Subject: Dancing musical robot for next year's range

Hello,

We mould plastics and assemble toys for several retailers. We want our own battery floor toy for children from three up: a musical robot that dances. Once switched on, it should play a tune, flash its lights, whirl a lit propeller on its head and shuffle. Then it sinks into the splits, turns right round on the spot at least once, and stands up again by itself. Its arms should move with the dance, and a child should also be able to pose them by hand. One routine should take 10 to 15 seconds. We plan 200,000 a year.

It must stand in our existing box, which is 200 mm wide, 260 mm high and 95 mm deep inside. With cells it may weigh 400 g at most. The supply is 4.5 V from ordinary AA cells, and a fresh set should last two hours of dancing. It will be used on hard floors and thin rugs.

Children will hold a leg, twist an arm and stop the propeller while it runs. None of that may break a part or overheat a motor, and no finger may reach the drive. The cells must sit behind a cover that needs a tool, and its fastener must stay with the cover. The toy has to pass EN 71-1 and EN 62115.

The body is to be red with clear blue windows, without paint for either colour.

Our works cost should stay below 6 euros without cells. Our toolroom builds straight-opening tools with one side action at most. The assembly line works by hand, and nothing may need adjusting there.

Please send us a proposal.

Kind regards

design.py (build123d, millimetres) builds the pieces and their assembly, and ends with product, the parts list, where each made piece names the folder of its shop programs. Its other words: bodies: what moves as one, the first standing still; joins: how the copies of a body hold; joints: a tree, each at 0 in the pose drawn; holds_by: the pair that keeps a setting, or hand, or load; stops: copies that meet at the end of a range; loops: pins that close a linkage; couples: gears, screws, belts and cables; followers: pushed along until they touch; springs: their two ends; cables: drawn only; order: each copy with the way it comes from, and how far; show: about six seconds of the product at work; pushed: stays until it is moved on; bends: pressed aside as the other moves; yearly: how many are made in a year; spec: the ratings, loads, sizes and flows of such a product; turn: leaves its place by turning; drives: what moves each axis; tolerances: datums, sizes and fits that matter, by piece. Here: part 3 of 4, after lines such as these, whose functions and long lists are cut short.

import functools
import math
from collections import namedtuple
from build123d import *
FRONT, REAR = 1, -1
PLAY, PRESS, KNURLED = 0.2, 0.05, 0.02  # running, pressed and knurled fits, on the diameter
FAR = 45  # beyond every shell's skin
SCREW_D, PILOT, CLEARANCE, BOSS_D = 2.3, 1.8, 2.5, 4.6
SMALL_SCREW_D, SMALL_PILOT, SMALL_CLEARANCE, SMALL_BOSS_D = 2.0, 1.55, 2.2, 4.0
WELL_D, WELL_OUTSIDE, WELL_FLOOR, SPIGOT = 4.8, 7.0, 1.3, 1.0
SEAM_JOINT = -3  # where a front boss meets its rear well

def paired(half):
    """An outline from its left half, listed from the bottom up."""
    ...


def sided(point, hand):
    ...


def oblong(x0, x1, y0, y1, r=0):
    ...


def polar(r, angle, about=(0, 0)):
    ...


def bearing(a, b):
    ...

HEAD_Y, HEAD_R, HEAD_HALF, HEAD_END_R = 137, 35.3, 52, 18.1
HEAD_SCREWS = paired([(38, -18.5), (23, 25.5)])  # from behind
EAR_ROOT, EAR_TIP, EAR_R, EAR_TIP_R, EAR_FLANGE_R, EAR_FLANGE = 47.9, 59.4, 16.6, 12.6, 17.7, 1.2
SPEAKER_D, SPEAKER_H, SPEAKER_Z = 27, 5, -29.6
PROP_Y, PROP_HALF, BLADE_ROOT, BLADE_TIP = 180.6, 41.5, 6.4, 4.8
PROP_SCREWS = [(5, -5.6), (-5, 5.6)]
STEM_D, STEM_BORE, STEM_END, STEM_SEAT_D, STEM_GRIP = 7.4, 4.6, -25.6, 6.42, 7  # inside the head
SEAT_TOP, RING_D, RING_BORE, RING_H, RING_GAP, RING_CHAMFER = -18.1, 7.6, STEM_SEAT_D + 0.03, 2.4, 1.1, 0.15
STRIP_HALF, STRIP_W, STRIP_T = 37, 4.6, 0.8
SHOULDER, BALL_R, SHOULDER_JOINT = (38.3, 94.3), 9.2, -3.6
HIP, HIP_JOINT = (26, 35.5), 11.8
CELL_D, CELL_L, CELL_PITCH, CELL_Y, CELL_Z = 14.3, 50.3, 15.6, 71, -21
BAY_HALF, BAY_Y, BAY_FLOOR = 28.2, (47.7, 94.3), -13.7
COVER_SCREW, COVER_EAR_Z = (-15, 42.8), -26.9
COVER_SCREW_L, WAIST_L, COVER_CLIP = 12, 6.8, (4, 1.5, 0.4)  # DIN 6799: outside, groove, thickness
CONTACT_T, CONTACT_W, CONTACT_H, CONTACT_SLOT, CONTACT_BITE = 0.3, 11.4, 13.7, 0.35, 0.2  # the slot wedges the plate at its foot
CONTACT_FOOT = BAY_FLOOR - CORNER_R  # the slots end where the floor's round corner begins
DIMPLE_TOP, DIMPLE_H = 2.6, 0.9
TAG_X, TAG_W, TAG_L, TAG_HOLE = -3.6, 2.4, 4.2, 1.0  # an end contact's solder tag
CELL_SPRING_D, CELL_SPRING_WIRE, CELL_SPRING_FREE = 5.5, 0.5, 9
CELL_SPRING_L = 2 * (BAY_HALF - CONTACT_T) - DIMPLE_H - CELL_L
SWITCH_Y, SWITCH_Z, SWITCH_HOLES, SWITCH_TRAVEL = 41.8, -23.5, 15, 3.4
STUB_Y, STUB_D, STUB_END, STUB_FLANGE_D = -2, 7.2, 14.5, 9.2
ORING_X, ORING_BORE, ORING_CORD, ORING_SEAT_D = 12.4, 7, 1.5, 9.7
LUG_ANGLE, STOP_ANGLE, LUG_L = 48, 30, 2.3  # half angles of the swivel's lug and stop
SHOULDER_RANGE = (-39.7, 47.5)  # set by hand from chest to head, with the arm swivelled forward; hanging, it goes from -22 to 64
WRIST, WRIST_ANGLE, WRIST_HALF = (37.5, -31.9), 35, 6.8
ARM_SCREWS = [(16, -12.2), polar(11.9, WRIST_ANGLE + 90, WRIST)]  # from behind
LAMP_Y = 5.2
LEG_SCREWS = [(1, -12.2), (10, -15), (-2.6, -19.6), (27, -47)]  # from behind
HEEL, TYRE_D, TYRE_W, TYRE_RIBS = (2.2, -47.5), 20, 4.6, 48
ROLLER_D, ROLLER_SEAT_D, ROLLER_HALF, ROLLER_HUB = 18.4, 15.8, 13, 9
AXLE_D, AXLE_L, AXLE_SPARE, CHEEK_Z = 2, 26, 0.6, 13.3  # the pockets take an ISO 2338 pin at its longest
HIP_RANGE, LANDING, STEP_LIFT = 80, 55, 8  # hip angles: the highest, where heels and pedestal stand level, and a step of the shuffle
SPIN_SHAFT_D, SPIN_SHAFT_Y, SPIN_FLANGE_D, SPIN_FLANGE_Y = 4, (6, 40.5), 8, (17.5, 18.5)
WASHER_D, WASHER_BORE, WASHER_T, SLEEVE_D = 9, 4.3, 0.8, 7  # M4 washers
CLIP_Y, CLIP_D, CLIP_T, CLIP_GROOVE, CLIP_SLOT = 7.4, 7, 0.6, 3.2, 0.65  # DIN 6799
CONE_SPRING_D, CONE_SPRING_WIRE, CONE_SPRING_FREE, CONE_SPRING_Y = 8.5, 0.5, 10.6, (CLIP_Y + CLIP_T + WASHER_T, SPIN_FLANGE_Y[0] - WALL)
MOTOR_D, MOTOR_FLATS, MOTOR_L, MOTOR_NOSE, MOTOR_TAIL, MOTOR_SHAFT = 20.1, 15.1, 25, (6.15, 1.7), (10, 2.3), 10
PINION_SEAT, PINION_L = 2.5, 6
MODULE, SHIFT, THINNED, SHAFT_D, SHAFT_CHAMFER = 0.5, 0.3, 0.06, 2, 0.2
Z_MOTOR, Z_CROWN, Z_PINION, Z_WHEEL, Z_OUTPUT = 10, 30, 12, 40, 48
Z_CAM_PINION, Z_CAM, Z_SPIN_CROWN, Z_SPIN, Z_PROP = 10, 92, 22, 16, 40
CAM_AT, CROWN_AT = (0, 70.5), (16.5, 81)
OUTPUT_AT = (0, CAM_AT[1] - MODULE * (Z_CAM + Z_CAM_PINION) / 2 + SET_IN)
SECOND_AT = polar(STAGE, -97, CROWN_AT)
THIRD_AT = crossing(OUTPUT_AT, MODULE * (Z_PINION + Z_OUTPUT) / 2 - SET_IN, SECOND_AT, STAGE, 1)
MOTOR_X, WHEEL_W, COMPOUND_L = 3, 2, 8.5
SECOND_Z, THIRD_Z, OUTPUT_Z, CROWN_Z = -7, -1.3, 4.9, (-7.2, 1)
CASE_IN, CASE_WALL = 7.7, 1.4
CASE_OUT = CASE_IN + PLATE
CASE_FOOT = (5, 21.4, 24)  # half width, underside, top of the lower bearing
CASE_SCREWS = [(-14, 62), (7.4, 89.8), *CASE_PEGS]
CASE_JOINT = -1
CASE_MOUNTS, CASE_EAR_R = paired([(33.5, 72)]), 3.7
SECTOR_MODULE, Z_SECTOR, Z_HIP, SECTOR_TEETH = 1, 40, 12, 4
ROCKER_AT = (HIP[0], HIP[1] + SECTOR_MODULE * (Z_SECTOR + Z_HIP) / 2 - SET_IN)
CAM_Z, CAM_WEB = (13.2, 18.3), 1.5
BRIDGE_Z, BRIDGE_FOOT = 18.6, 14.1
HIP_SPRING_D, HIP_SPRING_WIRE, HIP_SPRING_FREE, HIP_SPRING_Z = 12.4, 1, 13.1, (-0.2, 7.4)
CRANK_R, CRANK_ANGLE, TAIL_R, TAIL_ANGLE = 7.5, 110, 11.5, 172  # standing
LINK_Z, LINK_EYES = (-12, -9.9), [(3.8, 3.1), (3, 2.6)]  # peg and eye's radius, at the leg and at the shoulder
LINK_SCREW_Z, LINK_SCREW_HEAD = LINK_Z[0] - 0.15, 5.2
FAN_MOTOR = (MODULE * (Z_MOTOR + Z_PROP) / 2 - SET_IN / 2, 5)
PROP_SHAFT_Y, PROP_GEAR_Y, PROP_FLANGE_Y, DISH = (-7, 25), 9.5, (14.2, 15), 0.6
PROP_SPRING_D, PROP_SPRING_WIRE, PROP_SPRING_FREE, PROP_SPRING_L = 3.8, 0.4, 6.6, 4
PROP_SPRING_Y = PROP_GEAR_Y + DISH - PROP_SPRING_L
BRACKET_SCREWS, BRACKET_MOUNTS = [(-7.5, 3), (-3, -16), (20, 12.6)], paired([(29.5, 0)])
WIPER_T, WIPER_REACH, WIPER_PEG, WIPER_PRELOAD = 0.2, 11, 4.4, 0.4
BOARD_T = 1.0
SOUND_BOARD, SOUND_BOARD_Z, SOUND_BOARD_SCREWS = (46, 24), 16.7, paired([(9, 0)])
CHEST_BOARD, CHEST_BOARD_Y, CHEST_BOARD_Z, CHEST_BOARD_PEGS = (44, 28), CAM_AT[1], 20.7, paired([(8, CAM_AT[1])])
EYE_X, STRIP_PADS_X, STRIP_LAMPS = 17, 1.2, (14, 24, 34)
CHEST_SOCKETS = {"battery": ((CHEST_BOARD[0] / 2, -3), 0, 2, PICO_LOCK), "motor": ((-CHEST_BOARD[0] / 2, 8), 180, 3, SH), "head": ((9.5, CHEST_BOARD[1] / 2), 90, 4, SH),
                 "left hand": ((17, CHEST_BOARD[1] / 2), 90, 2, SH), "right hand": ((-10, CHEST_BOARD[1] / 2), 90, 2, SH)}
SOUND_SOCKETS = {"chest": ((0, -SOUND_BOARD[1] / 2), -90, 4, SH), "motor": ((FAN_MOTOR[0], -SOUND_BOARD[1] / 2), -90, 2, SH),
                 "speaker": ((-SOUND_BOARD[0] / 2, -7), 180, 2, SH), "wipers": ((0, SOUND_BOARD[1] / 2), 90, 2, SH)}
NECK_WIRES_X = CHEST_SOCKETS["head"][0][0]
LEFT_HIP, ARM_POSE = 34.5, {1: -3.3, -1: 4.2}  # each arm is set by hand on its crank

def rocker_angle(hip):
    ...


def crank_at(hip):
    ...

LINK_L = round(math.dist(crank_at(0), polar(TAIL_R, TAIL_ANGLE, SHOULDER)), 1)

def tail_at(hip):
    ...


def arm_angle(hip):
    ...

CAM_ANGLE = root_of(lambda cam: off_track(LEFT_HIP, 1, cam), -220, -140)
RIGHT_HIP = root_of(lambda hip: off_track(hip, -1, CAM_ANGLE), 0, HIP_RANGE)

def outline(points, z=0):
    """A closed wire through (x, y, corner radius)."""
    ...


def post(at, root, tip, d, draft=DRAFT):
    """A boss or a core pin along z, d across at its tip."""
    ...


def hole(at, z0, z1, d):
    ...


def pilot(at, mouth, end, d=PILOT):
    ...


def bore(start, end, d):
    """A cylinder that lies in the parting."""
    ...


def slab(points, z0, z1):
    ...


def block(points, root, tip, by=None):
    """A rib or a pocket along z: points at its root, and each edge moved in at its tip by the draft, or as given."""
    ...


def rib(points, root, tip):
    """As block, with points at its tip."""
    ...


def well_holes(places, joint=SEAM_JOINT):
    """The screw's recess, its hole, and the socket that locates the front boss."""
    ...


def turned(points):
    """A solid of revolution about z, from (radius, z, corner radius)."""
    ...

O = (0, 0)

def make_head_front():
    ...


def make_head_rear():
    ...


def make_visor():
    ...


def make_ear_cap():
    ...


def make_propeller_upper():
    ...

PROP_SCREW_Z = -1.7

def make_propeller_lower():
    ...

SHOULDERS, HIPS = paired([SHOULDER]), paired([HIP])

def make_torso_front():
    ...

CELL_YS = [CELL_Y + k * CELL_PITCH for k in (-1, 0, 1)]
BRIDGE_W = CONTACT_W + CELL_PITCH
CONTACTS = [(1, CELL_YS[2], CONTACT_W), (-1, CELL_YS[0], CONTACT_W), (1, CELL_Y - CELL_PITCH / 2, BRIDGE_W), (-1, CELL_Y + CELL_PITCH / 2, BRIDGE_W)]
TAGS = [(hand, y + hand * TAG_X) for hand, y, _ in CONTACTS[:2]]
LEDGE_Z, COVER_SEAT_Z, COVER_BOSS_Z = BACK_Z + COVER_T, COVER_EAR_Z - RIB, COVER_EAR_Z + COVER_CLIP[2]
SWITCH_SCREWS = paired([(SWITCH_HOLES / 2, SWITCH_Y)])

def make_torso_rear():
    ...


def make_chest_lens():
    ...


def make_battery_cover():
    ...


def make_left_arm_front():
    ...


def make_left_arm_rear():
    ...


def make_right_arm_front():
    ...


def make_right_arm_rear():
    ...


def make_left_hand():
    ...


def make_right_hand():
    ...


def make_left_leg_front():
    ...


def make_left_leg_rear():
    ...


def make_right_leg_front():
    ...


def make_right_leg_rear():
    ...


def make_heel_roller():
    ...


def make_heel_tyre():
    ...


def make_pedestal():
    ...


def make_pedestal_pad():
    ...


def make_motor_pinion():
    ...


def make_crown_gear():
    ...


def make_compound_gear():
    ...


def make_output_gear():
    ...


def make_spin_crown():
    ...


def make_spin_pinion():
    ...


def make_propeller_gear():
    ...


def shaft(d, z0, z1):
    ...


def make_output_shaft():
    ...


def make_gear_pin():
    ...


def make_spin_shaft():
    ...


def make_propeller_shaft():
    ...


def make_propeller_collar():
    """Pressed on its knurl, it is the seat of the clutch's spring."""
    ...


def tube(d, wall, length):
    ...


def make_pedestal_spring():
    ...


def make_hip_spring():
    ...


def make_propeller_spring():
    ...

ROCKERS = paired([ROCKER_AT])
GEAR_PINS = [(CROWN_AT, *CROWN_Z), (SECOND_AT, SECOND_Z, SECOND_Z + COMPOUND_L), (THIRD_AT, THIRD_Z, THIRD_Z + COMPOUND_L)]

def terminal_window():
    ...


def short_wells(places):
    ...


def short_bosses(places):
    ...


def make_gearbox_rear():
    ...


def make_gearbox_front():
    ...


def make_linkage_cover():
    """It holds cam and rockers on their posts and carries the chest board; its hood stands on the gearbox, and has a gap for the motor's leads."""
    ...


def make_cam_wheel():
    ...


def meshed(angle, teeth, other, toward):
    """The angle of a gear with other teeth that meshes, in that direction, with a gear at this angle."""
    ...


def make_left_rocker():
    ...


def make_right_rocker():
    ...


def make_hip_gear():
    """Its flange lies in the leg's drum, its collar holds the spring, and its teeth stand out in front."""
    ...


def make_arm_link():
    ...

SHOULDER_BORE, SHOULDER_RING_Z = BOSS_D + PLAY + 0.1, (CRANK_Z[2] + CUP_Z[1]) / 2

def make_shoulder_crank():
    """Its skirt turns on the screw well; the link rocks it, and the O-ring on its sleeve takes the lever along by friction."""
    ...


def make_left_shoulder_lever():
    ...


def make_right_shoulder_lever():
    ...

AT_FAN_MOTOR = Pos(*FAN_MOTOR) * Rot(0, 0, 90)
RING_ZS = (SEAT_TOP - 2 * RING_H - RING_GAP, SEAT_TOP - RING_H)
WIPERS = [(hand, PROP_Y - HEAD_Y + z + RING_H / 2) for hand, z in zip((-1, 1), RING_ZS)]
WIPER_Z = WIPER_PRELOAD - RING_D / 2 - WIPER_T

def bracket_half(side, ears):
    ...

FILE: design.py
def make_bracket_rear():
    reach = BRACKET_MOUNTS[0][0] + 3.8
    ears = [slab(paired([(10, -7.5), (reach, -3.6, 3.2), (reach, 3.6, 3.2), (10, 7.5)]), -CASE_IN, -CASE_OUT), slab(oblong(-18.4, 18.4, 14, 27, 2), -CASE_IN, -CASE_OUT)]
    with BuildPart() as part:
        add(bracket_half(REAR, ears))
        add(short_wells(BRACKET_SCREWS))
        for hand, y in WIPERS:
            add(rib(oblong(*sorted((hand * (WIPER_REACH - 2), hand * (WIPER_REACH + WIPER_PEG + 1.6))), y - 1.9, y + 1.9, 1.5), -CASE_IN, WIPER_Z))
            add(post((hand * (WIPER_REACH + WIPER_PEG), y), WIPER_Z, WIPER_Z + 1.2, 1.4))
            add(pilot((hand * WIPER_REACH, y), WIPER_Z, -CASE_OUT, SMALL_PILOT), mode=Mode.SUBTRACT)
        add([*well_holes(BRACKET_SCREWS, CASE_JOINT), *(hole(at, -CASE_OUT, 0, CLEARANCE) for at in BRACKET_MOUNTS)], mode=Mode.SUBTRACT)
    return part.part


def make_bracket_front():
    with BuildPart() as part:
        add(bracket_half(FRONT, []))
        add([*short_bosses(BRACKET_SCREWS), *(post(at, CASE_OUT, SOUND_BOARD_Z, BOSS_D) for at in SOUND_BOARD_SCREWS)])
        add([*(pilot(at, CASE_JOINT, CASE_IN) for at in BRACKET_SCREWS), *(pilot(at, SOUND_BOARD_Z, CASE_OUT - 0.3) for at in SOUND_BOARD_SCREWS)], mode=Mode.SUBTRACT)
        add(terminal_window().moved(AT_FAN_MOTOR), mode=Mode.SUBTRACT)
    return part.part


def make_slip_ring():
    with BuildPart() as part:
        add(tube(RING_D, (RING_D - RING_BORE) / 2, RING_H))
        chamfer(part.edges().filter_by(GeomType.CIRCLE).group_by(Axis.Z)[-1], RING_CHAMFER)
    return part.part


def make_ring_spacer():
    return tube(RING_D + 1.4, (RING_D + 1.3 - STEM_SEAT_D) / 2, RING_GAP)


WIPER = [(-WIPER_PEG - 3.2, -2.4, 0.8), (2.8, -2.4, 0.8), (3.6, -0.8, 0.5), (WIPER_REACH + 2, -0.8, 0.5), (WIPER_REACH + 2, 0.8, 0.5), (3.6, 0.8, 0.5), (2.8, 2.4, 0.8), (-WIPER_PEG - 3.2, 2.4, 0.8)]
WIPER_HOLES = [(O, SMALL_CLEARANCE), ((-WIPER_PEG, 0), 1.5)]


def make_wiper():
    with BuildPart() as part:
        add(slab(WIPER, 0, WIPER_T))
        add([hole(at, 0, WIPER_T, d) for at, d in WIPER_HOLES], mode=Mode.SUBTRACT)
    return part.part


# Cell contacts

FOOT_Y = CELL_Z - CONTACT_FOOT
TAG_REACH = CONTACT_T + TAG_L  # bent over, from the plate's back
TAG_END = FOOT_Y - math.pi / 2 * 1.5 * CONTACT_T - TAG_L  # still straight


def contact_outline(width, tagged=False):
    """It stands between the end of its slot and the cover, and a barb on each edge bites into its slot; y = 0 is the cells' axis."""
    low, edge, (left, right) = FOOT_Y, width / 2, (TAG_X - TAG_W / 2, TAG_X + TAG_W / 2)
    plate = paired([(edge, low, 0.6), (edge, low + 1.6), (edge + PLAY / 2 + CONTACT_BITE, low + 3.4), (edge, low + 3.6), (edge, low + CONTACT_H, 0.8)])
    return plate + [(left, low), (left, TAG_END), (right, TAG_END), (right, low)] * tagged


def contact(width, dimples, tagged=False):
    """A dimple meets a cell's plus pole, or centres the spring for its minus pole."""
    with BuildPart() as part:
        add(slab(contact_outline(width, tagged), 0, CONTACT_T))
        add([post((x, 0), CONTACT_T, CONTACT_T + DIMPLE_H, DIMPLE_TOP, 45) for x in dimples])
        add([post((x, 0), 0, DIMPLE_H, DIMPLE_TOP, 45) for x in dimples], mode=Mode.SUBTRACT)
    return part.part


def end_contact_blank():
    with BuildPart() as part:
        add(contact(CONTACT_W, [0], True))
        add(hole((TAG_X, TAG_END + TAG_W / 2), 0, CONTACT_T, TAG_HOLE), mode=Mode.SUBTRACT)
    return part.part


def make_end_contact():
    """Its tag goes straight through the bay's floor, and is then bent outward: the lead is soldered in its eye, clear of the plastic."""
    t = CONTACT_T
    with BuildPart() as part:
        add(contact(CONTACT_W, [0]))
        with BuildSketch(Plane.YZ.offset(TAG_X)):
            add(Face(outline([(FOOT_Y + t, 0), (FOOT_Y + t, t), (FOOT_Y - 2 * t, t, 2 * t), (FOOT_Y - 2 * t, -TAG_REACH), (FOOT_Y - t, -TAG_REACH), (FOOT_Y - t, 0, t)])))
        extrude(amount=TAG_W / 2, both=True)
        add(bore((TAG_X, FOOT_Y), (TAG_X, FOOT_Y - 1), TAG_HOLE).moved(Pos(0, 0, TAG_W / 2 - TAG_REACH)), mode=Mode.SUBTRACT)
    return part.part


def make_bridge_contact():
    return contact(BRIDGE_W, [-CELL_PITCH / 2, CELL_PITCH / 2])


def make_cell_spring():
    return tube(CELL_SPRING_D, CELL_SPRING_WIRE, CELL_SPRING_L)


# Boards

def bare_board(length, width, thickness, holes):
    with BuildPart() as part:
        with BuildSketch():
            RectangleRounded(length, width, 1)
            for at, d in holes:
                with Locations(at):
                    Circle(d / 2, mode=Mode.SUBTRACT)
        extrude(amount=thickness)
    return part.part


SOUND_BOARD_HOLES = [(at, CLEARANCE) for at in SOUND_BOARD_SCREWS]
CHEST_BOARD_HOLES = [((x, y - CHEST_BOARD_Y), d) for (x, y), d in ((CAM_AT, CLEARANCE), *((at, 2) for at in CHEST_BOARD_PEGS))]


def make_sound_board():
    return bare_board(*SOUND_BOARD, BOARD_T, SOUND_BOARD_HOLES)


def make_chest_board():
    return bare_board(*CHEST_BOARD, BOARD_T, CHEST_BOARD_HOLES)


def make_light_strip():
    return bare_board(2 * STRIP_HALF, STRIP_W, STRIP_T, [])


# Bought parts

def make_motor_case():
    with BuildPart() as part:
        with BuildSketch():
            Circle(MOTOR_D / 2)
            Rectangle(MOTOR_D + 1, MOTOR_FLATS, mode=Mode.INTERSECT)
        extrude(amount=-MOTOR_L)
        add([hole(O, 0, MOTOR_NOSE[1], MOTOR_NOSE[0]), hole(O, -MOTOR_L - MOTOR_TAIL[1], -MOTOR_L, MOTOR_TAIL[0])])
        add(slab(oblong(-4.25, 4.25, 7, MOTOR_FLATS / 2 + 1.4), -MOTOR_L, 4.5 - MOTOR_L))  # terminals
        add(hole(O, -FAR, FAR, SHAFT_D + 0.04), mode=Mode.SUBTRACT)
    return part.part


def make_motor_rotor():
    return shaft(SHAFT_D, -MOTOR_L - 3, MOTOR_SHAFT)


def make_speaker():
    with BuildPart() as part:
        add(turned([(0, 1.2), (5, 0.8), (SPEAKER_D / 2 - 1.5, 0.3), (SPEAKER_D / 2 - 1.5, 0), (SPEAKER_D / 2, 0), (SPEAKER_D / 2, 2), (8, 3), (8, SPEAKER_H, 0.5), (0, SPEAKER_H)]))
    return part.part


KNOB, KNOB_L = 4, 8


def make_switch_body():
    with BuildPart() as part:
        add([slab(oblong(-9.7, 9.7, -2.8, 2.8, 1), 0, 0.5), slab(oblong(-5.3, 5.3, -2.8, 2.8), 0.5, 5.5)])
        add([slab(oblong(x - 0.25, x + 0.25, -0.8, 0.8), 5.5, 8) for x in (-3, 0, 3)])
        add([hole(at, 0, 0.5, SMALL_CLEARANCE) for at in paired([(SWITCH_HOLES / 2, 0)])], mode=Mode.SUBTRACT)
        half = (KNOB + SWITCH_TRAVEL) / 2
        add([slab(oblong(-half, half, -2.05, 2.05), 0, 0.5), slab(oblong(-half, half, -2.45, 2.45), 0.5, 2.6)], mode=Mode.SUBTRACT)
    return part.part


def make_switch_knob():
    with BuildPart() as part:
        add([slab(oblong(-KNOB / 2, KNOB / 2, -2, 2), -KNOB_L, 0.55), slab(oblong(-KNOB / 2, KNOB / 2, -2.4, 2.4), 0.55, 2.55)])
        add([slab(oblong(x - 0.25, x + 0.25, -2, 2), -KNOB_L, 0.4 - KNOB_L) for x in (-1, 0, 1)], mode=Mode.SUBTRACT)
    return part.part


def make_cell():
    r, shoulder = CELL_D / 2, CELL_L - 1.2
    with BuildPart() as part:
        add(turned([(0, 0), (r - 0.4, 0), (r, 0.5), (r, shoulder - 0.5), (r - 0.4, shoulder), (2.55, shoulder), (2.55, CELL_L), (0, CELL_L)]))
    return part.part


def make_lamp():
    with BuildPart() as part:
        add(turned([(0, 0), (1.9, 0), (1.9, 1), (1.5, 1), (1.5, 5.16, 1.35), (0, 5.16)]))
        add([slab(oblong(x - 0.25, x + 0.25, -0.25, 0.25), -4, 0) for x in (-1.25, 1.25)])
    return part.part


def make_screw(d, length):
    head, high = 0.95 * d, 0.83 * d
    with BuildPart() as part:
        add(turned([(0, -length), (0.1 * d, -length), (d / 2, 0.8 * d - length), (d / 2, 0), (head, 0), (head, 0.48 * d), (0.63 * d, high), (0, high)]))
        add([block(oblong(-d / 2, d / 2, -0.25, 0.25), high, high - 1.1, [0.05, 0.6, 0.05, 0.6]).rotate(Axis.Z, a) for a in (0, 90)], mode=Mode.SUBTRACT)
    return part.part


def make_cover_screw():
    with BuildPart() as part:
        add(make_screw(SCREW_D, COVER_SCREW_L))
        add(hole(O, -WAIST_L, 0, SCREW_D + 1).cut(hole(O, -WAIST_L, 0, COVER_CLIP[1])), mode=Mode.SUBTRACT)
    return part.part


def make_link_screw():
    with BuildPart() as part:
        add([make_screw(SMALL_SCREW_D, 5), hole(O, 0, 0.5, LINK_SCREW_HEAD)])
    return part.part


def make_washer():
    return tube(WASHER_D, (WASHER_D - WASHER_BORE) / 2, WASHER_T)


def make_clip(d, groove, thickness):
    with BuildPart() as part:
        add(tube(d, (d - groove) / 2, thickness))
        add(slab(oblong(0, d, -0.42 * groove, 0.42 * groove), 0, thickness), mode=Mode.SUBTRACT)
    return part.part


def make_friction_ring():
    with BuildPart() as part:
        Torus((ORING_BORE + ORING_CORD) / 2, ORING_CORD / 2)
    return part.part


# Where the pieces stand

HANDS = {"left": 1, "right": -1}
HIP_ANGLE = {1: LEFT_HIP, -1: RIGHT_HIP}


def heel_at(hand):
    return sided(polar(math.hypot(*HEEL), bearing(O, HEEL) + HIP_ANGLE[hand], HIP), hand)


# One leg leads the other, so the body leans a little on its two heels.
LEAN = -bearing(heel_at(-1), heel_at(1))
FLOOR = (Rot(0, 0, LEAN) * Pos(*heel_at(1))).position.Y - TYRE_D / 2
BODY = Rot(90, 0, 0) * Pos(0, -FLOOR) * Rot(0, 0, LEAN)
UPRIGHT, REARWARD = Rot(-90, 0, 0), Rot(180, 0, 0)
HEAD, PROPELLER, PEDESTAL = BODY * Pos(0, HEAD_Y), BODY * Pos(0, PROP_Y) * UPRIGHT, BODY * UPRIGHT
LEG = {hand: BODY * Pos(*sided(HIP, hand)) * Rot(0, 0, hand * HIP_ANGLE[hand]) for hand in (1, -1)}
ARM = {hand: BODY * Pos(*sided(SHOULDER, hand)) * Rot(0, 0, hand * ARM_POSE[hand]) for hand in (1, -1)}
CRANK = {hand: BODY * Pos(*sided(SHOULDER, hand)) * Rot(0, 0, 90 + hand * (TAIL_ANGLE + arm_angle(hip) - 270)) for hand, hip in HIP_ANGLE.items()}
HAND = {hand: ARM[hand] * Pos(*sided(WRIST, hand)) * Rot(0, 0, hand * WRIST_ANGLE) for hand in (1, -1)}
ROLLER = {hand: LEG[hand] * Pos(*sided(HEEL, hand)) for hand in (1, -1)}


def spot(place, *point):
    return [round(v, 4) for v in (place * Pos(*point)).position]


def way(place, *vector):
    return [round(b - a, 5) for a, b in zip(place.position, (place * Pos(*vector)).position)]


def facing(at, z_dir, x_dir):
    return Plane(at, x_dir=x_dir, z_dir=z_dir).location


def on_crown(angle, teeth, pinion, toward):
    """The angle of a pinion, about the radius in that direction, that meshes with a crown at this angle."""
    return (angle - toward) * teeth / pinion + 180 / pinion


OUTPUT_ANGLE = meshed(CAM_ANGLE, Z_CAM, Z_CAM_PINION, -90)
THIRD_ANGLE = meshed(OUTPUT_ANGLE, Z_OUTPUT, Z_PINION, bearing(OUTPUT_AT, THIRD_AT))
SECOND_ANGLE = meshed(THIRD_ANGLE, Z_WHEEL, Z_PINION, bearing(THIRD_AT, SECOND_AT))
CROWN_ANGLE = meshed(SECOND_ANGLE, Z_WHEEL, Z_PINION, bearing(SECOND_AT, CROWN_AT))
CAM, OUTPUT, THIRD, SECOND, CROWN = (BODY * Pos(*at) * Rot(0, 0, angle) for at, angle in ((CAM_AT, CAM_ANGLE), (OUTPUT_AT, OUTPUT_ANGLE), (THIRD_AT, THIRD_ANGLE), (SECOND_AT, SECOND_ANGLE), (CROWN_AT, CROWN_ANGLE)))
MAIN_MOTOR = BODY * facing((MOTOR_X, CROWN_AT[1], 0), (1, 0, 0), (0, 1, 0))
MAIN_PINION = MAIN_MOTOR * Pos(0, 0, PINION_SEAT) * Rot(0, 0, -90 - on_crown(CROWN_ANGLE, Z_CROWN, Z_MOTOR, 180))
SPIN_PINION = PEDESTAL * Rot(0, 0, 90 - on_crown(OUTPUT_ANGLE, Z_SPIN_CROWN, Z_SPIN, 270))
FAN_AXIS = HEAD * UPRIGHT
HEAD_MOTOR = HEAD * facing((*FAN_MOTOR, 0), (0, 1, 0), (-1, 0, 0))
HEAD_PINION = HEAD_MOTOR * Pos(0, 0, PINION_SEAT) * Rot(0, 0, meshed(0, Z_PROP, Z_MOTOR, 0) + 180)
ROCKER = {hand: BODY * Pos(*sided(ROCKER_AT, hand)) * Rot(0, 0, hand * rocker_angle(hip)) for hand, hip in HIP_ANGLE.items()}
LINK = {hand: BODY * Pos(*sided(crank_at(hip), hand)) * Rot(0, 0, bearing(sided(crank_at(hip), hand), sided(tail_at(hip), hand))) for hand, hip in HIP_ANGLE.items()}
AT_SOUND_BOARD, AT_CHEST_BOARD = HEAD * Pos(0, 0, SOUND_BOARD_Z), BODY * Pos(0, CHEST_BOARD_Y, CHEST_BOARD_Z)
SWITCH = BODY * Pos(0, SWITCH_Y, SWITCH_Z)
CELL_BASE = BAY_HALF - CONTACT_T - CELL_SPRING_L
CELL_ENDS = list(zip((1, -1, 1), CELL_YS))  # the side of each cell's spring


def in_bay(hand, x, y):
    """Facing inward from one end of the bay."""
    return BODY * facing((hand * x, y, CELL_Z), (-hand, 0, 0), (0, hand, 0))


def from_rear(frame, places, joint):
    return [frame * Pos(*p, joint - WELL_FLOOR) * REARWARD for p in places]


if __name__ == "__main__":
    ear, roller, tyre, hip_gear, link = make_ear_cap(), make_heel_roller(), make_heel_tyre(), make_hip_gear(), make_arm_link()
    motor_case, rotor, pinion, compound = make_motor_case(), make_motor_rotor(), make_motor_pinion(), make_compound_gear()
    end_contact, bridge_contact, cell_spring, cell = make_end_contact(), make_bridge_contact(), make_cell_spring(), make_cell()
    slip_ring, wiper, lamp, friction_ring = make_slip_ring(), make_wiper(), make_lamp(), make_friction_ring()
    gear_pin, axle = make_gear_pin(), shaft(AXLE_D, 0, AXLE_L)
    crank, hip_spring, washer = make_shoulder_crank(), make_hip_spring(), make_washer()
    screw, cam_screw, link_screw = make_screw(SCREW_D, 8), make_screw(SCREW_D, 10), make_link_screw()
    small_screw, propeller_screw = (make_screw(SMALL_SCREW_D, length) for length in (5, 8))
    assembly = Compound(children=[
        BODY * make_torso_front(),  # Torso front-1
        BODY * make_torso_rear(),  # Torso rear-1
        BODY * make_chest_lens(),  # Chest lens-1
        BODY * make_battery_cover(),  # Battery cover-1
        HEAD * make_head_front(),  # Head front-1
        HEAD * make_head_rear(),  # Head rear-1
        HEAD * make_visor(),  # Visor-1
        *[HEAD * Pos(hand * EAR_ROOT, 0) * Rot(0, hand * 90, 0) * ear for hand in (1, -1)],  # Ear cap
        PROPELLER * make_propeller_upper(),  # Propeller upper-1
        PROPELLER * make_propeller_lower(),  # Propeller lower-1
        PEDESTAL * make_pedestal(),  # Pedestal-1
        PEDESTAL * make_pedestal_pad(),  # Pedestal pad-1
        ARM[1] * make_left_arm_front(),  # Left arm front-1
        ARM[1] * make_left_arm_rear(),  # Left arm rear-1
        ARM[-1] * make_right_arm_front(),  # Right arm front-1
        ARM[-1] * make_right_arm_rear(),  # Right arm rear-1
        HAND[1] * make_left_hand(),  # Left hand-1
        HAND[-1] * make_right_hand(),  # Right hand-1
        LEG[1] * make_left_leg_front(),  # Left leg front-1
        LEG[1] * make_left_leg_rear(),  # Left leg rear-1
        LEG[-1] * make_right_leg_front(),  # Right leg front-1
        LEG[-1] * make_right_leg_rear(),  # Right leg rear-1
        *[ROLLER[hand] * roller for hand in (1, -1)],  # Heel roller
        *[ROLLER[hand] * Pos(0, 0, z) * tyre for hand in (1, -1) for z in (-ROLLER_HALF, ROLLER_HALF - TYRE_W)],  # Heel tyre
        *[ROLLER[hand] * Pos(0, 0, -AXLE_L / 2) * axle for hand in (1, -1)],  # Heel axle
        BODY * make_gearbox_front(),  # Gearbox front-1
        BODY * make_gearbox_rear(),  # Gearbox rear-1
        BODY * make_linkage_cover(),  # Linkage cover-1
        *[place * motor_case for place in (MAIN_MOTOR, HEAD_MOTOR)],  # Motor case
        *[place * rotor for place in (MAIN_MOTOR, HEAD_MOTOR)],  # Motor rotor
        *[place * pinion for place in (MAIN_PINION, HEAD_PINION)],  # Motor pinion
        CROWN * make_crown_gear(),  # Crown gear-1
        *[place * Pos(0, 0, z) * compound for place, z in ((SECOND, SECOND_Z), (THIRD, THIRD_Z))],  # Compound gear
        *[BODY * Pos(*at) * gear_pin for at, _, _ in GEAR_PINS],  # Gear pin
        OUTPUT * make_output_shaft(),  # Output shaft-1
        OUTPUT * make_spin_crown(),  # Spin crown-1
        OUTPUT * make_output_gear(),  # Output gear-1
        PEDESTAL * make_spin_shaft(),  # Spin shaft-1
        SPIN_PINION * make_spin_pinion(),  # Spin pinion-1
        PEDESTAL * Pos(0, 0, SPIN_FLANGE_Y[1]) * washer,  # Thrust washer-1
        PEDESTAL * Pos(0, 0, CONE_SPRING_Y[0]) * make_pedestal_spring(),  # Pedestal spring-1
        PEDESTAL * Pos(0, 0, CLIP_Y + CLIP_T) * washer,  # Spring seat-1
        PEDESTAL * Pos(0, 0, CLIP_Y) * make_clip(CLIP_D, CLIP_GROOVE, CLIP_T),  # Pedestal clip-1
        CAM * make_cam_wheel(),  # Cam wheel-1
        ROCKER[1] * make_left_rocker(),  # Left rocker-1
        ROCKER[-1] * make_right_rocker(),  # Right rocker-1
        *[LEG[hand] * hip_gear for hand in (1, -1)],  # Hip gear
        *[LEG[hand] * Pos(0, 0, HIP_SPRING_Z[0]) * hip_spring for hand in (1, -1)],  # Hip spring
        *[CRANK[hand] * crank for hand in (1, -1)],  # Shoulder crank
        *[ARM[hand] * Pos(0, 0, SHOULDER_RING_Z) * friction_ring for hand in (1, -1)],  # Shoulder ring
        *[LINK[hand] * link for hand in (1, -1)],  # Arm link
        ARM[1] * make_left_shoulder_lever(),  # Left shoulder lever-1
        ARM[-1] * make_right_shoulder_lever(),  # Right shoulder lever-1
        *[ARM[hand] * Pos(hand * ORING_X, STUB_Y) * Rot(0, 90, 0) * friction_ring for hand in (1, -1)],  # Swivel ring
        *[HAND[hand] * Pos(0, LAMP_Y) * Rot(90, 0, 0) * lamp for hand in (1, -1)],  # Hand lamp
        HEAD * make_bracket_front(),  # Bracket front-1
        HEAD * make_bracket_rear(),  # Bracket rear-1
        FAN_AXIS * make_propeller_shaft(),  # Propeller shaft-1
        FAN_AXIS * make_propeller_gear(),  # Propeller gear-1
        FAN_AXIS * Pos(0, 0, PROP_SPRING_Y) * make_propeller_spring(),  # Propeller spring-1
        FAN_AXIS * make_propeller_collar(),  # Propeller collar-1
        *[PROPELLER * Pos(0, 0, z) * slip_ring for z in RING_ZS],  # Slip ring
        PROPELLER * Pos(0, 0, RING_ZS[0] + RING_H) * make_ring_spacer(),  # Ring spacer-1
        *[HEAD * Pos(hand * WIPER_REACH, y, WIPER_Z) * Rot(0, 0, 90 + hand * 90) * wiper for hand, y in WIPERS],  # Wiper
        PROPELLER * Pos(0, 0, -STRIP_T) * make_light_strip(),  # Light strip-1
        AT_SOUND_BOARD * make_sound_board(),  # Sound board-1
        AT_CHEST_BOARD * make_chest_board(),  # Chest board-1
        HEAD * Pos(0, 0, SPEAKER_Z) * make_speaker(),  # Speaker-1
        SWITCH * make_switch_body(),  # Switch body-1
        SWITCH * Pos(SWITCH_TRAVEL / 2, 0) * make_switch_knob(),  # Switch knob-1
        *[in_bay(hand, BAY_HALF, y) * end_contact for hand, y, _ in CONTACTS[:2]],  # End contact
        *[in_bay(hand, BAY_HALF, y) * bridge_contact for hand, y, _ in CONTACTS[2:]],  # Bridge contact
        *[in_bay(hand, BAY_HALF - CONTACT_T, y) * cell_spring for hand, y in CELL_ENDS],  # Cell spring
        *[in_bay(hand, CELL_BASE, y) * cell for hand, y in CELL_ENDS],  # Cell
        *[place * screw for place in from_rear(HEAD, HEAD_SCREWS, SEAM_JOINT)],  # Head screw
        *[place * screw for place in from_rear(BODY, SHOULDERS, SHOULDER_JOINT) + from_rear(BODY, HIPS, HIP_JOINT)],  # Torso screw
        *[place * screw for hand in (1, -1) for place in from_rear(ARM[hand], [sided(p, hand) for p in ARM_SCREWS], SEAM_JOINT)],  # Arm screw
        *[place * screw for hand in (1, -1) for place in from_rear(LEG[hand], [sided(p, hand) for p in LEG_SCREWS], SEAM_JOINT)],  # Leg screw
        *[place * screw for place in from_rear(BODY, CASE_SCREWS, CASE_JOINT)],  # Gearbox screw
        *[place * screw for place in from_rear(HEAD, BRACKET_SCREWS, CASE_JOINT)],  # Bracket screw
        *[place * screw for place in [BODY * Pos(*p, -CASE_IN) for p in CASE_MOUNTS] + [HEAD * Pos(*p, -CASE_IN) for p in BRACKET_MOUNTS]],  # Mount screw
        *[BODY * Pos(*p, BRIDGE_FOOT + WELL_FLOOR) * screw for p in ROCKERS],  # Rocker screw
        BODY * Pos(*CAM_AT, CHEST_BOARD_Z + BOARD_T) * cam_screw,  # Cam screw-1
        *[HEAD * Pos(*p, SOUND_BOARD_Z + BOARD_T) * screw for p in SOUND_BOARD_SCREWS],  # Board screw
        BODY * Pos(*COVER_SCREW, COVER_SEAT_Z) * REARWARD * make_cover_screw(),  # Cover screw-1
        BODY * Pos(*COVER_SCREW, COVER_EAR_Z) * make_clip(*COVER_CLIP),  # Cover clip-1
        *[LINK[hand] * Pos(0, 0, LINK_SCREW_Z) * REARWARD * link_screw for hand in (1, -1)],  # Link screw
        *[PROPELLER * Pos(*p, PROP_SCREW_Z) * REARWARD * propeller_screw for p in PROP_SCREWS],  # Propeller screw
        *[HEAD * Pos(hand * WIPER_REACH, y, WIPER_Z + WIPER_T) * small_screw for hand, y in WIPERS],  # Wiper screw
        *[BODY * Pos(*p, SWITCH_Z + 0.5) * small_screw for p in SWITCH_SCREWS],  # Switch screw
    ])


RED, BLACK, NATURAL, WHITE = "#c81518 plastic", "black plastic", "#e6e0cc plastic", "white plastic"
BLUE, DEEP_BLUE = "transparent #1230b0 plastic", "transparent #14205e plastic"
AHEAD, BEHIND, UP, DOWN, LEFT, RIGHT = (way(BODY, *v) for v in ((0, 0, 1), (0, 0, -1), (0, 1, 0), (0, -1, 0), (1, 0, 0), (-1, 0, 0)))
MOTOR = "brushed DC motor, size 130 with knurled shaft, 4.5 V, 0.25 A"  # wound for 4.5 V, 6.5 ohm: 6400 rpm and 0.76 mN m at 4.2 V, 0.7 A stalled
SLIDE_SWITCH = "panel slide switch, 3 A"
SIDES = [("left", "Left", 1, 1), ("right", "Right", -1, 2)]


def made(material, finish, *names, **more):
    return {name: {"folder": name.lower().replace(" ", "_"), "material": material, "finish": finish, **more} for name in names}


def tapping(name, d, start, end):
    return {"bought": name, "finish": "zinc steel", "material": "steel", "threads": [{"male": True, "d": d, "pitch": -round(0.45 * d, 2), "from": [0, 0, -start], "to": [0, 0, -end]}]}


def copies(name, *numbers):
    return [f"{name}-{k}" for k in numbers]


def leg_screws(k):
    return copies("Leg screw", *range((k - 1) * len(LEG_SCREWS) + 1, k * len(LEG_SCREWS) + 1))


def hinge(name, on, moves, place, axis, **more):
    return {"name": name, "type": "hinge", "on": on, "moves": moves, "at": spot(place, 0, 0, 0), "axis": axis, **more}


def put(names, side=None, travel=30, **more):
    return {"put": [names] if isinstance(names, str) else names, **({"from": side, "travel": travel} if side else {}), **more}


def group(name, *steps):
    return {"group": name, "steps": list(steps)}


def span(angle, hand):
    values = [angle(hip) - angle(HIP_ANGLE[hand]) for hip in range(-1, HIP_RANGE + 2)]
    return [round(min(values) - 0.1, 1), round(max(values) + 0.1, 1)]


def link_angle(hip):
    return bearing(crank_at(hip), tail_at(hip)) - arm_angle(hip)


SWIVEL_RANGE = [LUG_ANGLE + STOP_ANGLE - 90, 270 - LUG_ANGLE - STOP_ANGLE]


def limb_joints(side, Side, hand, k):
    out = way(BODY, 0, 0, hand)
    return [hinge(f"{side} rocker", "trunk", f"{side} rocker", ROCKER[hand], out, range=span(rocker_angle, hand)),
            hinge(f"{side} hip", "trunk", f"{side} leg", LEG[hand], out, range=span(float, hand)),
            hinge(f"{side} heel", f"{side} leg", f"{side} heel", ROLLER[hand], out),
            hinge(f"{side} shoulder", "trunk", f"{side} crank", ARM[hand], out, range=span(arm_angle, hand)),
            hinge(f"{side} link", f"{side} crank", f"{side} link", LINK[hand] * Pos(LINK_L, 0, sum(LINK_Z) / 2), out, range=span(link_angle, hand)),
            # The setting rides on the crank, so its ends shift as the arm is lifted; the arm slips where it meets something
            hinge(f"{side} arm setting", f"{side} crank", f"{side} lever", ARM[hand], out, range=setting_range(hand), after={f"{side} arm swivel": 90}, holds_by=[f"Shoulder ring-{k}", f"{Side} shoulder lever-1"]),
            hinge(f"{side} arm swivel", f"{side} lever", f"{side} arm", ARM[hand] * Pos(hand * ORING_X, STUB_Y), way(ARM[hand], -1, 0, 0), range=SWIVEL_RANGE, holds_by=[f"Swivel ring-{k}", f"{Side} arm front-1"])]


def setting_range(hand):
    return [round(end - ARM_POSE[hand], 1) for end in SHOULDER_RANGE]

def limb_groups(side, Side, hand, k):
    return [group(f"{side} heel", put(f"Heel roller-{k}"), put(f"Heel tyre-{2 * k - 1}", BEHIND, 10), put(f"Heel tyre-{2 * k}", AHEAD, 10)),
            group(f"{side} leg", put(f"{Side} leg front-1"), put(f"Hip gear-{k}", BEHIND, 20), put(f"Hip spring-{k}", BEHIND, 20), put(f"Heel axle-{k}", BEHIND), put(f"@{side} heel", BEHIND, 35),
                  put(f"{Side} leg rear-1", BEHIND), put(leg_screws(k), BEHIND, 25), put(f"Arm link-{k}", BEHIND, 10), put(f"Link screw-{k}", BEHIND, 10)),
            group(f"{side} crank", put(f"Shoulder crank-{k}"), put(f"Shoulder ring-{k}", AHEAD, 8)),
            group(f"{side} lever", put(f"{Side} shoulder lever-1"), put(f"Swivel ring-{k}", way(ARM[hand], hand, 0, 0), 8)),
            group(f"{side} hand", put(f"{Side} hand-1"), put(f"Hand lamp-{k}", way(HAND[hand], 0, 1, 0), 8)),
            group(f"{side} arm", put(f"{Side} arm rear-1"), put(f"@{side} lever", AHEAD, 25), put(f"@{side} hand", AHEAD, 15), put(f"{Side} arm front-1", AHEAD, 20), put(copies("Arm screw", 2 * k - 1, 2 * k), BEHIND, 20))]


def on(body, place, *points):
    return [(body, spot(place, *point)) for point in points]


def plug(board, socket, pole):
    """A wire's start in its plug; the poles count anticlockwise round the board."""
    mouth, angle, poles, (pitch, axis) = socket
    aside = (pole - (poles + 1) / 2) * pitch
    return on("trunk", board * Pos(*mouth) * Rot(0, 0, angle), *((out, aside, BOARD_T + axis) for out in (-0.6, 0)))


def wire(colour, d, *runs):
    stops = [stop for run in runs for stop in run]
    chords = [Vector(b) - Vector(a) for (_, a), (_, b) in zip(stops, stops[1:])]
    ways = [chord / chord.length**2 for chord in chords]
    through = [[body, at, [round(v, 3) for v in (a + b).normalized()]] for (body, at), a, b in zip(stops, ways[:1] + ways, ways + ways[-1:])]
    return {"d": d, "finish": f"{colour} plastic", "through": through}


def battery_wires():
    """The plus lead goes by the switch, behind the links and below the cover's latch and screw."""
    (_, minus), (_, plus), socket = *TAGS, CHEST_SOCKETS["battery"]
    y, eye, tag, pins = CHEST_BOARD_Y + socket[0][1], BAY_HALF + TAG_REACH - TAG_W / 2, CONTACT_FOOT + CONTACT_T, SWITCH_Z + 7.4
    lower = [(30.9, 54, -17.5), (30.7, 47, -19), (26, 42.5, -19.4), (19.5, 38.8, -18), (11, 38.4, -17)]
    return [wire("red", BATTERY_WIRE, on("trunk", BODY, (-eye, plus, tag), (-eye, plus - 0.4, tag - 1.8), *(sided(p, -1) for p in lower), (-5.8, 40.2, -15.8), (-3.3, SWITCH_Y, pins))),
            wire("red", BATTERY_WIRE, plug(AT_CHEST_BOARD, socket, 1),
                 on("trunk", BODY, (28.5, y - 0.8, 21.8), (33, y - 2, 17), (34, y - 3.6, 4), (34, y - 5, -10), (31.8, 59, -16), *lower, (4.5, 39.6, -14.6), (0.3, SWITCH_Y, pins + 0.8))),
            wire("black", BATTERY_WIRE, plug(AT_CHEST_BOARD, socket, 2),
                 on("trunk", BODY, (26.5, y + 2, 22), (31, 72, 16), (33, 78, 5), (34.6, 79.4, -9), (34.4, 80.6, -15), (eye + 0.7, minus - 0.5, tag - 2.4), (eye, minus, tag)))]


def motor_wires():
    y, terminal = CHEST_BOARD_Y + CHEST_SOCKETS["motor"][0][1], MOTOR_FLATS / 2 + 1.8
    main = [wire(colour, POWER_WIRE, plug(AT_CHEST_BOARD, CHEST_SOCKETS["motor"], pole), on("trunk", BODY, (-26.3, y + s / 2, 20.6), (-27.6, y + s / 2 + 1.2, 14), (-24.6, CROWN_AT[1] + 1.6 * s, 10.6), (-19.8, CROWN_AT[1] + 2.4 * s, terminal)))
            for colour, pole, s in (("red", 1, 1), ("blue", 2, -1))]
    x = FAN_MOTOR[0]
    return main + [wire(colour, POWER_WIRE, plug(AT_SOUND_BOARD, SOUND_SOCKETS["motor"], pole), on("trunk", HEAD, (x + s, -16.6, 16.2), (x + 1.8 * s, -17.8, 12), (x + 2.4 * s, -18, terminal))) for colour, pole, s in (("red", 1, -1), ("blue", 2, 1))]


def neck_wires():
    """Between the cover's pegs, over its hood and up the neck."""
    path = [(NECK_WIRES_X, 89, 22), (NECK_WIRES_X + 1, 93.8, 20.6), (NECK_WIRES_X, 95.8, 14), (NECK_WIRES_X - 3, 96.4, 7), (4.5, 101, 3.2), (2, 108, 5.5), (0, 117, 16)]
    return [wire(colour, POWER_WIRE, plug(AT_CHEST_BOARD, CHEST_SOCKETS["head"], pole), on("trunk", BODY, *((x + 2.5 - pole, y, z) for x, y, z in path)), plug(AT_SOUND_BOARD, SOUND_SOCKETS["chest"], 5 - pole)[::-1])
            for pole, colour in enumerate(("red", "black", "green", "yellow"), 1)]


def head_wires():
    y = SOUND_SOCKETS["speaker"][0][1]
    speaker = [wire("white", LAMP_WIRE, plug(AT_SOUND_BOARD, SOUND_SOCKETS["speaker"], pole), on("trunk", HEAD, (-27.6, y + s / 2, 14.6), (-24, y - 2 + s / 2, -4), (-16, y / 2 - 1.5 + 2 * s, -19), (-10.4, 2.5 * s, SPEAKER_Z + 2.9))) for pole, s in ((1, 1), (2, -1))]
    tail = WIPER_REACH + WIPER_PEG + 2.2
    return speaker + [wire(colour, LAMP_WIRE, plug(AT_SOUND_BOARD, SOUND_SOCKETS["wipers"], pole), on("trunk", HEAD, (hand * 3, 18, 17.5), (hand * 12, y, 9), (hand * tail, y, 1), (hand * tail, y, WIPER_Z + WIPER_T + 0.1)))
                      for colour, pole, (hand, y) in zip(("black", "red"), (2, 1), WIPERS)]


def propeller_wires():
    return [wire(colour, LAMP_WIRE, on("propeller", PROPELLER, (0, s * 2.85, z + 0.2), (0, s * 2.55, SEAT_TOP - 0.7), (0, s * 1.6, SEAT_TOP + 1.6), (s * 0.7, s * 0.9, -9), (s * STRIP_PADS_X, 0, -STRIP_T - 0.05)))
            for colour, s, z in zip(("black", "red"), (-1, 1), RING_ZS)]


def hand_wires(side, hand):
    """Through the shoulder ball, along the stub's channel on the swivel's axis, and down the arm."""
    x = abs(CHEST_SOCKETS[f"{side} hand"][0][0])

    def core(colour, pole, s):
        mirrored = lambda *points: [sided(point, hand) for point in points]
        return wire(colour, LAMP_WIRE, plug(AT_CHEST_BOARD, CHEST_SOCKETS[f"{side} hand"], pole),
                    on("trunk", BODY, *mirrored((x + 1.5 + hand * s / 2, 88 - hand * s / 3, 22.4), (21.5, 89.8 - hand * s / 2, 20), (29, 90 + s / 2, 8.5), (35.4, 89.8 + s / 2, 3.6))),
                    on(f"{side} lever", ARM[hand], *mirrored((0.6, -4.2 + 0.4 * s, 3.2), (4.6, STUB_Y - 0.2 + 0.4 * s, 3.1), (7.6, STUB_Y + 0.4 * s, 2.3), (11.6, STUB_Y + 0.4 * s, 0.3), (STUB_END + 2, STUB_Y + 0.4 * s, 0))),
                    on(f"{side} arm", ARM[hand], *mirrored((19.4 + 0.3 * s, STUB_Y - 1.8 + 0.3 * s, 0.4), (21.6 + 0.4 * s, -9.5, 1), (24.4 + 0.4 * s, -16 + 0.4 * s, 1.4))),
                    on(f"{side} arm", HAND[hand], *mirrored((3.1 * s, 13.4, 1.2), (2.9 * s, 10, 0.6), (1.7 * s, LAMP_Y + 2.6, 0))))
    return [core("red", 1, 1), core("black", 2, -1)]  # pole 1 is plus on both sides


BATTERY_WIRE, POWER_WIRE, LAMP_WIRE = 1.0, 0.8, 0.6  # 26, 28 and 32 AWG
product = {
    "name": "Dancing musical toy robot",
    "yearly": 200000,
    "pieces": {
        **made("ABS", RED, "Torso front", "Torso rear", "Battery cover", "Head front", "Head rear", "Pedestal", "Heel roller",
               *(f"{Side} {limb} {half}" for Side in ("Left", "Right") for limb in ("arm", "leg") for half in ("front", "rear"))),
        **made("ABS", DEEP_BLUE, "Visor", "Chest lens"),
        **made("ABS", BLUE, "Left hand", "Right hand", "Propeller upper", "Propeller lower"),
        **made("ABS", BLACK, "Ear cap"),
        **made("TPE", "black rubber", "Heel tyre", "Pedestal pad"),
        **made("ABS", NATURAL, "Gearbox front", "Gearbox rear", "Linkage cover", "Bracket front", "Bracket rear"),
        **made("acetal (POM)", WHITE, "Motor pinion", "Compound gear", "Cam wheel", "Spin crown", "Hip gear", "Arm link", "Ring spacer", "Propeller collar"),
        **made("acetal (POM)", RED, "Shoulder crank", "Left shoulder lever", "Right shoulder lever"),
        **made("PA6", NATURAL, "Crown gear", "Spin pinion", "Propeller gear", "Left rocker", "Right rocker"),
        **made("PA6-GF30", NATURAL, "Output gear"),  # its pinion carries the whole torque of the cam
        **made("cold-heading steel C10C", "nickel", "Output shaft", "Spin shaft", "Propeller shaft", "Gear pin"),
        **made("spring steel", "steel", "Hip spring", "Pedestal spring", "Propeller spring"),
        **made("spring steel", "nickel", "Cell spring"),
        **made("steel DC01", "nickel", "Bridge contact"),
        **made("steel DC01", "nickel", "End contact", set=True),
        **made("brass C360", "brass", "Slip ring"),
        **made("phosphor bronze", "bronze", "Wiper", flexible=True),
        **made("FR4", "green", "Sound board", "Chest board", "Light strip"),
        "Motor case": {"bought": MOTOR, "finish": "zinc steel", "material": "steel", "grams": 16.3},
        "Motor rotor": {"bought": MOTOR, "finish": "steel", "material": "steel", "grams": 0.9},
        "Speaker": {"bought": "speaker 27 mm, 32 ohm 0.5 W", "finish": "zinc steel", "material": "steel", "grams": 5},
        "Switch body": {"bought": SLIDE_SWITCH, "finish": "zinc steel", "material": "steel", "grams": 0.8},
        "Switch knob": {"bought": SLIDE_SWITCH, "finish": "#b5281c plastic", "material": "acetal (POM)", "grams": 0.2},
        "Cell": {"bought": "CELL AA", "grams": 23},
        "Hand lamp": {"bought": "LED 3"},
        "Heel axle": {"bought": f"ISO2338 {AXLE_D}x{AXLE_L}"},
        "Thrust washer": {"bought": f"NYLON M{SPIN_SHAFT_D}"},
        "Spring seat": {"bought": f"ISO7089 M{SPIN_SHAFT_D}"},
        "Pedestal clip": {"bought": f"DIN6799 {CLIP_GROOVE}"},
        "Cover clip": {"bought": f"DIN6799 {COVER_CLIP[1]}"},
        **{f"{name} ring": {"bought": f"ORING {ORING_BORE}x{ORING_CORD}"} for name in ("Shoulder", "Swivel")},
        **{f"{name} screw": {"bought": "TAPPING 2.3x8"} for name in ("Head", "Torso", "Arm", "Leg", "Gearbox", "Bracket", "Mount", "Rocker", "Board")},
        "Cover screw": tapping(f"captive tapping screw {SCREW_D}x{COVER_SCREW_L} with a waisted shank", SCREW_D, WAIST_L, COVER_SCREW_L),
        "Link screw": tapping("washer-head tapping screw 2x5", SMALL_SCREW_D, 0, 5),
        "Cam screw": {"bought": "TAPPING 2.3x10"},
        **{f"{name} screw": {"bought": "TAPPING 2x5"} for name in ("Switch", "Wiper")},
        "Propeller screw": {"bought": "TAPPING 2x8"},
    },
    "bodies": {
        "trunk": ["Torso front-1"],
        "cam": ["Cam wheel-1"],
        "output": ["Output shaft-1", "Spin crown-1", "Output gear-1"],
        "third gear": ["Compound gear-2"],
        "second gear": ["Compound gear-1"],
        "crown": ["Crown gear-1"],
        "main rotor": ["Motor rotor-1", "Motor pinion-1"],
        "spin shaft": ["Spin shaft-1", "Spin pinion-1", "Thrust washer-1", "Pedestal spring-1", "Spring seat-1", "Pedestal clip-1"],
        "pedestal": ["Pedestal-1", "Pedestal pad-1"],
        "propeller": ["Propeller upper-1", "Propeller lower-1", "Light strip-1", "Propeller shaft-1", "Propeller spring-1", "Propeller collar-1", "Ring spacer-1",
                      *copies("Slip ring", 1, 2), *copies("Propeller screw", 1, 2)],
        "propeller gear": ["Propeller gear-1"],
        "propeller rotor": ["Motor rotor-2", "Motor pinion-2"],
        "switch": ["Switch knob-1"],
        **{f"{side} {name}": parts for side, Side, _, k in SIDES for name, parts in {
            "rocker": [f"{Side} rocker-1"],
            "leg": [f"{Side} leg front-1", f"{Side} leg rear-1", f"Hip gear-{k}", f"Hip spring-{k}", f"Heel axle-{k}", f"Link screw-{k}", *leg_screws(k)],
            "heel": [f"Heel roller-{k}", *copies("Heel tyre", 2 * k - 1, 2 * k)],
            "link": [f"Arm link-{k}"],
            "crank": [f"Shoulder crank-{k}", f"Shoulder ring-{k}"],
            "lever": [f"{Side} shoulder lever-1", f"Swivel ring-{k}"],
            "arm": [f"{Side} arm front-1", f"{Side} arm rear-1", f"{Side} hand-1", f"Hand lamp-{k}", *copies("Arm screw", 2 * k - 1, 2 * k)]}.items()},
    },
    "joins": [
        ["Visor-1", "Head front-1", "glue"], ["Chest lens-1", "Torso front-1", "glue"], ["Speaker-1", "Head rear-1", "glue"],
        ["Battery cover-1", "Torso rear-1", "snap"], *([f"{Side} leg rear-1", f"{Side} leg front-1", "snap"] for _, Side, _, _ in SIDES),
        *([f"Motor pinion-{k}", f"Motor rotor-{k}", "press"] for k in (1, 2)),
        ["Spin crown-1", "Output shaft-1", "press"], ["Output gear-1", "Output shaft-1", "press"],
        ["Spin pinion-1", "Spin shaft-1", "press"], ["Pedestal pad-1", "Pedestal-1", "press"],
        ["Propeller shaft-1", "Propeller lower-1", "press"], ["Propeller collar-1", "Propeller shaft-1", "press"],
        *([pin, "Gearbox rear-1", "press"] for pin in copies("Gear pin", 1, 2, 3)),
        *([ring, "Propeller lower-1", "glue"] for ring in copies("Slip ring", 1, 2)),
        *([f"Heel tyre-{k}", f"Heel roller-{(k + 1) // 2}", "press"] for k in (1, 2, 3, 4)),
        *([part, "Torso rear-1", "press"] for part in copies("End contact", 1, 2) + copies("Bridge contact", 1, 2)),
        ["Cell spring-1", "Bridge contact-1", "solder"], ["Cell spring-2", "Bridge contact-2", "solder"], ["Cell spring-3", "End contact-1", "solder"],
    ],
    "joints": [
        hinge("cam", "trunk", "cam", CAM * Pos(0, 0, CAM_Z[0]), AHEAD),
        hinge("output", "trunk", "output", OUTPUT, AHEAD),
        hinge("third gear", "trunk", "third gear", THIRD, AHEAD),
        hinge("second gear", "trunk", "second gear", SECOND, AHEAD),
        hinge("crown", "trunk", "crown", CROWN, AHEAD),
        hinge("main rotor", "trunk", "main rotor", MAIN_MOTOR, RIGHT),
        hinge("spin", "trunk", "spin shaft", BODY * Pos(0, CASE_FOOT[2]), DOWN),
        hinge("pedestal slip", "spin shaft", "pedestal", BODY * Pos(0, CONE_SPRING_Y[1]), DOWN, holds_by=["Pedestal-1", "Spin shaft-1"]),
        hinge("propeller", "trunk", "propeller gear", FAN_AXIS, UP),
        hinge("propeller slip", "propeller gear", "propeller", FAN_AXIS * Pos(0, 0, PROP_FLANGE_Y[0]), UP, holds_by=["Propeller gear-1", "Propeller shaft-1"]),
        hinge("propeller rotor", "trunk", "propeller rotor", HEAD_MOTOR, UP),
        {"name": "switch", "type": "slide", "on": "trunk", "moves": "switch", "at": spot(SWITCH, 0, 0, 0), "axis": LEFT, "range": [-SWITCH_TRAVEL, 0], "holds_by": ["Switch knob-1", "Switch body-1"]},
        *(joint for entry in SIDES for joint in limb_joints(*entry)),
    ],
    "stops": [
        *({"joint": "switch", "at": at, "between": ["Switch knob-1", "Switch body-1"]} for at in (-SWITCH_TRAVEL, 0)),
        *({"joint": f"{side} arm swivel", "at": at, "between": [f"{Side} arm rear-1", f"{Side} shoulder lever-1"]} for side, Side, _, _ in SIDES for at in SWIVEL_RANGE),
        *({"joint": f"{side} arm setting", "at": at, "between": pair} for side, Side, hand, _ in SIDES
          for at, pair in zip(setting_range(hand), ([f"{Side} arm rear-1", "Torso front-1"], [f"{Side} arm front-1", "Head front-1"]))),
    ],
    "couples": [
        {"follows": "output", "drive": "cam", "ratio": -Z_CAM / Z_CAM_PINION, "between": ["Output gear-1", "Cam wheel-1"]},
        {"follows": "third gear", "drive": "output", "ratio": -Z_OUTPUT / Z_PINION, "between": ["Compound gear-2", "Output gear-1"]},
        {"follows": "second gear", "drive": "third gear", "ratio": -Z_WHEEL / Z_PINION, "between": ["Compound gear-1", "Compound gear-2"]},
        {"follows": "crown", "drive": "second gear", "ratio": -Z_WHEEL / Z_PINION, "between": ["Crown gear-1", "Compound gear-1"]},
        {"follows": "main rotor", "drive": "crown", "ratio": Z_CROWN / Z_MOTOR, "between": ["Motor pinion-1", "Crown gear-1"]},
        {"follows": "spin", "drive": "output", "ratio": Z_SPIN_CROWN / Z_SPIN, "between": ["Spin pinion-1", "Spin crown-1"]},
        {"follows": "propeller rotor", "drive": "propeller", "ratio": -Z_PROP / Z_MOTOR, "between": ["Motor pinion-2", "Propeller gear-1"]},
        *({"follows": f"{side} hip", "drive": f"{side} rocker", "ratio": -Z_SECTOR / Z_HIP, "between": [f"Hip gear-{k}", f"{Side} rocker-1"]} for side, Side, _, k in SIDES),
    ],
    # The cam's closed groove drives each rocker both ways
    "followers": [{"joint": f"{side} rocker", "between": [f"{Side} rocker-1", "Cam wheel-1"], "pushed": True} for side, Side, _, _ in SIDES],
    "loops": [{"between": [f"{side} link", f"{side} leg"], "at": spot(LINK[hand], 0, 0, sum(LINK_Z) / 2), "axis": AHEAD} for side, _, hand, _ in SIDES],
    "bends": [[f"Wiper-{k}", f"Slip ring-{k}"] for k in (1, 2)],
    "springs": [{"copy": "Pedestal spring-1", "from": ["spin shaft", spot(PEDESTAL, 0, 0, CONE_SPRING_Y[0])], "to": ["pedestal", spot(PEDESTAL, 0, 0, CONE_SPRING_Y[1])]},
                {"copy": "Propeller spring-1", "from": ["propeller", spot(FAN_AXIS, 0, 0, PROP_SPRING_Y)], "to": ["propeller gear", spot(FAN_AXIS, 0, 0, PROP_SPRING_Y + PROP_SPRING_L)]}],
    # The main train passes about 55% of the motor's torque. Each peak is where the clutches slip, so no hand stalls a motor.
    "drives": [
        {"joint": "cam", "by": ["Motor case-1", "Motor rotor-1"], "rated": 0.5, "peak": 0.65, "speed": 31},
        {"joint": "propeller", "by": ["Motor case-2", "Motor rotor-2"], "rated": 0.0027, "peak": 0.0037, "speed": 9600},
    ],
    # One rail: 4.5 V from three AA cells, through the 3 A slide switch (the stop: it cuts everything), a 3 A plug, Q3 against reversed cells and a 1.1 A resettable fuse; they drop 0.1 V.
    # It carries 0.45 A dancing, 0.85 A with legs and blades held, and 1.6 A for a moment if both motors start together. After two hours the cells still give 3.4 V.
    # Chest board: Q1 (5.7 A MOSFET) drives the main motor (0.7 A stalled), Q2 the chest and hand lamps; four cores up the neck carry the rail (0.9 A at most) and both signals.
    # Sound board: the melody chip times all; Q1 drives the speaker, Q2 (5.7 A MOSFET) the propeller motor, Q3 the eyes; the wipers feed the propeller's lamps through the slip rings.
    # A slip ring's lead is soldered in its bore before the ring is fitted, and the joint runs up the stem's groove.
    "cables": [*battery_wires(), *motor_wires(), *neck_wires(), *head_wires(), *propeller_wires(), *(core for side, hand in HANDS.items() for core in hand_wires(side, hand))],
    "order": [
        *(step for entry in SIDES for step in limb_groups(*entry)),
        *(group(f"motor {k}", put([f"Motor case-{k}", f"Motor rotor-{k}"]), put(f"Motor pinion-{k}", side, 12)) for k, side in ((1, LEFT), (2, UP))),
        group("propeller clutch", put("Propeller shaft-1"), *(put(f"Propeller {part}-1", DOWN, 25) for part in ("gear", "spring", "collar"))),
        group("propeller", put("Propeller lower-1"), put("Slip ring-2", DOWN, 12), put("Ring spacer-1", DOWN, 12), put("Slip ring-1", DOWN, 12), put("Light strip-1", UP, 10), put("Propeller upper-1", UP, 10),
              put(copies("Propeller screw", 1, 2), DOWN), put("@propeller clutch", DOWN, 12), put("@motor 2", DOWN)),
        group("bracket", put("Bracket rear-1"), put(copies("Wiper", 1, 2), AHEAD, 10), put(copies("Wiper screw", 1, 2), AHEAD, 15), put("@propeller", AHEAD), put("Bracket front-1", AHEAD, 20), put(copies("Bracket screw", 1, 2, 3), BEHIND, 20)),
        group("face", put("Head front-1"), put("Visor-1", BEHIND, 40)),
        group("head", put("Head rear-1"), put("Speaker-1", AHEAD, 35), put("@bracket", AHEAD), put(copies("Mount screw", 3, 4), AHEAD), put("Sound board-1", AHEAD, 10), put(copies("Board screw", 1, 2), AHEAD, 15),
              put(copies("Ear cap", 1, 2), AHEAD, 25), put("@face", AHEAD, 40), put(copies("Head screw", 1, 2, 3, 4), BEHIND)),
        group("output shaft", put("Output shaft-1"), put("Spin crown-1", BEHIND, 12)),
        group("spin shaft", put("Spin shaft-1"), put("Thrust washer-1", UP, 25), put("Spin pinion-1", UP, 12)),
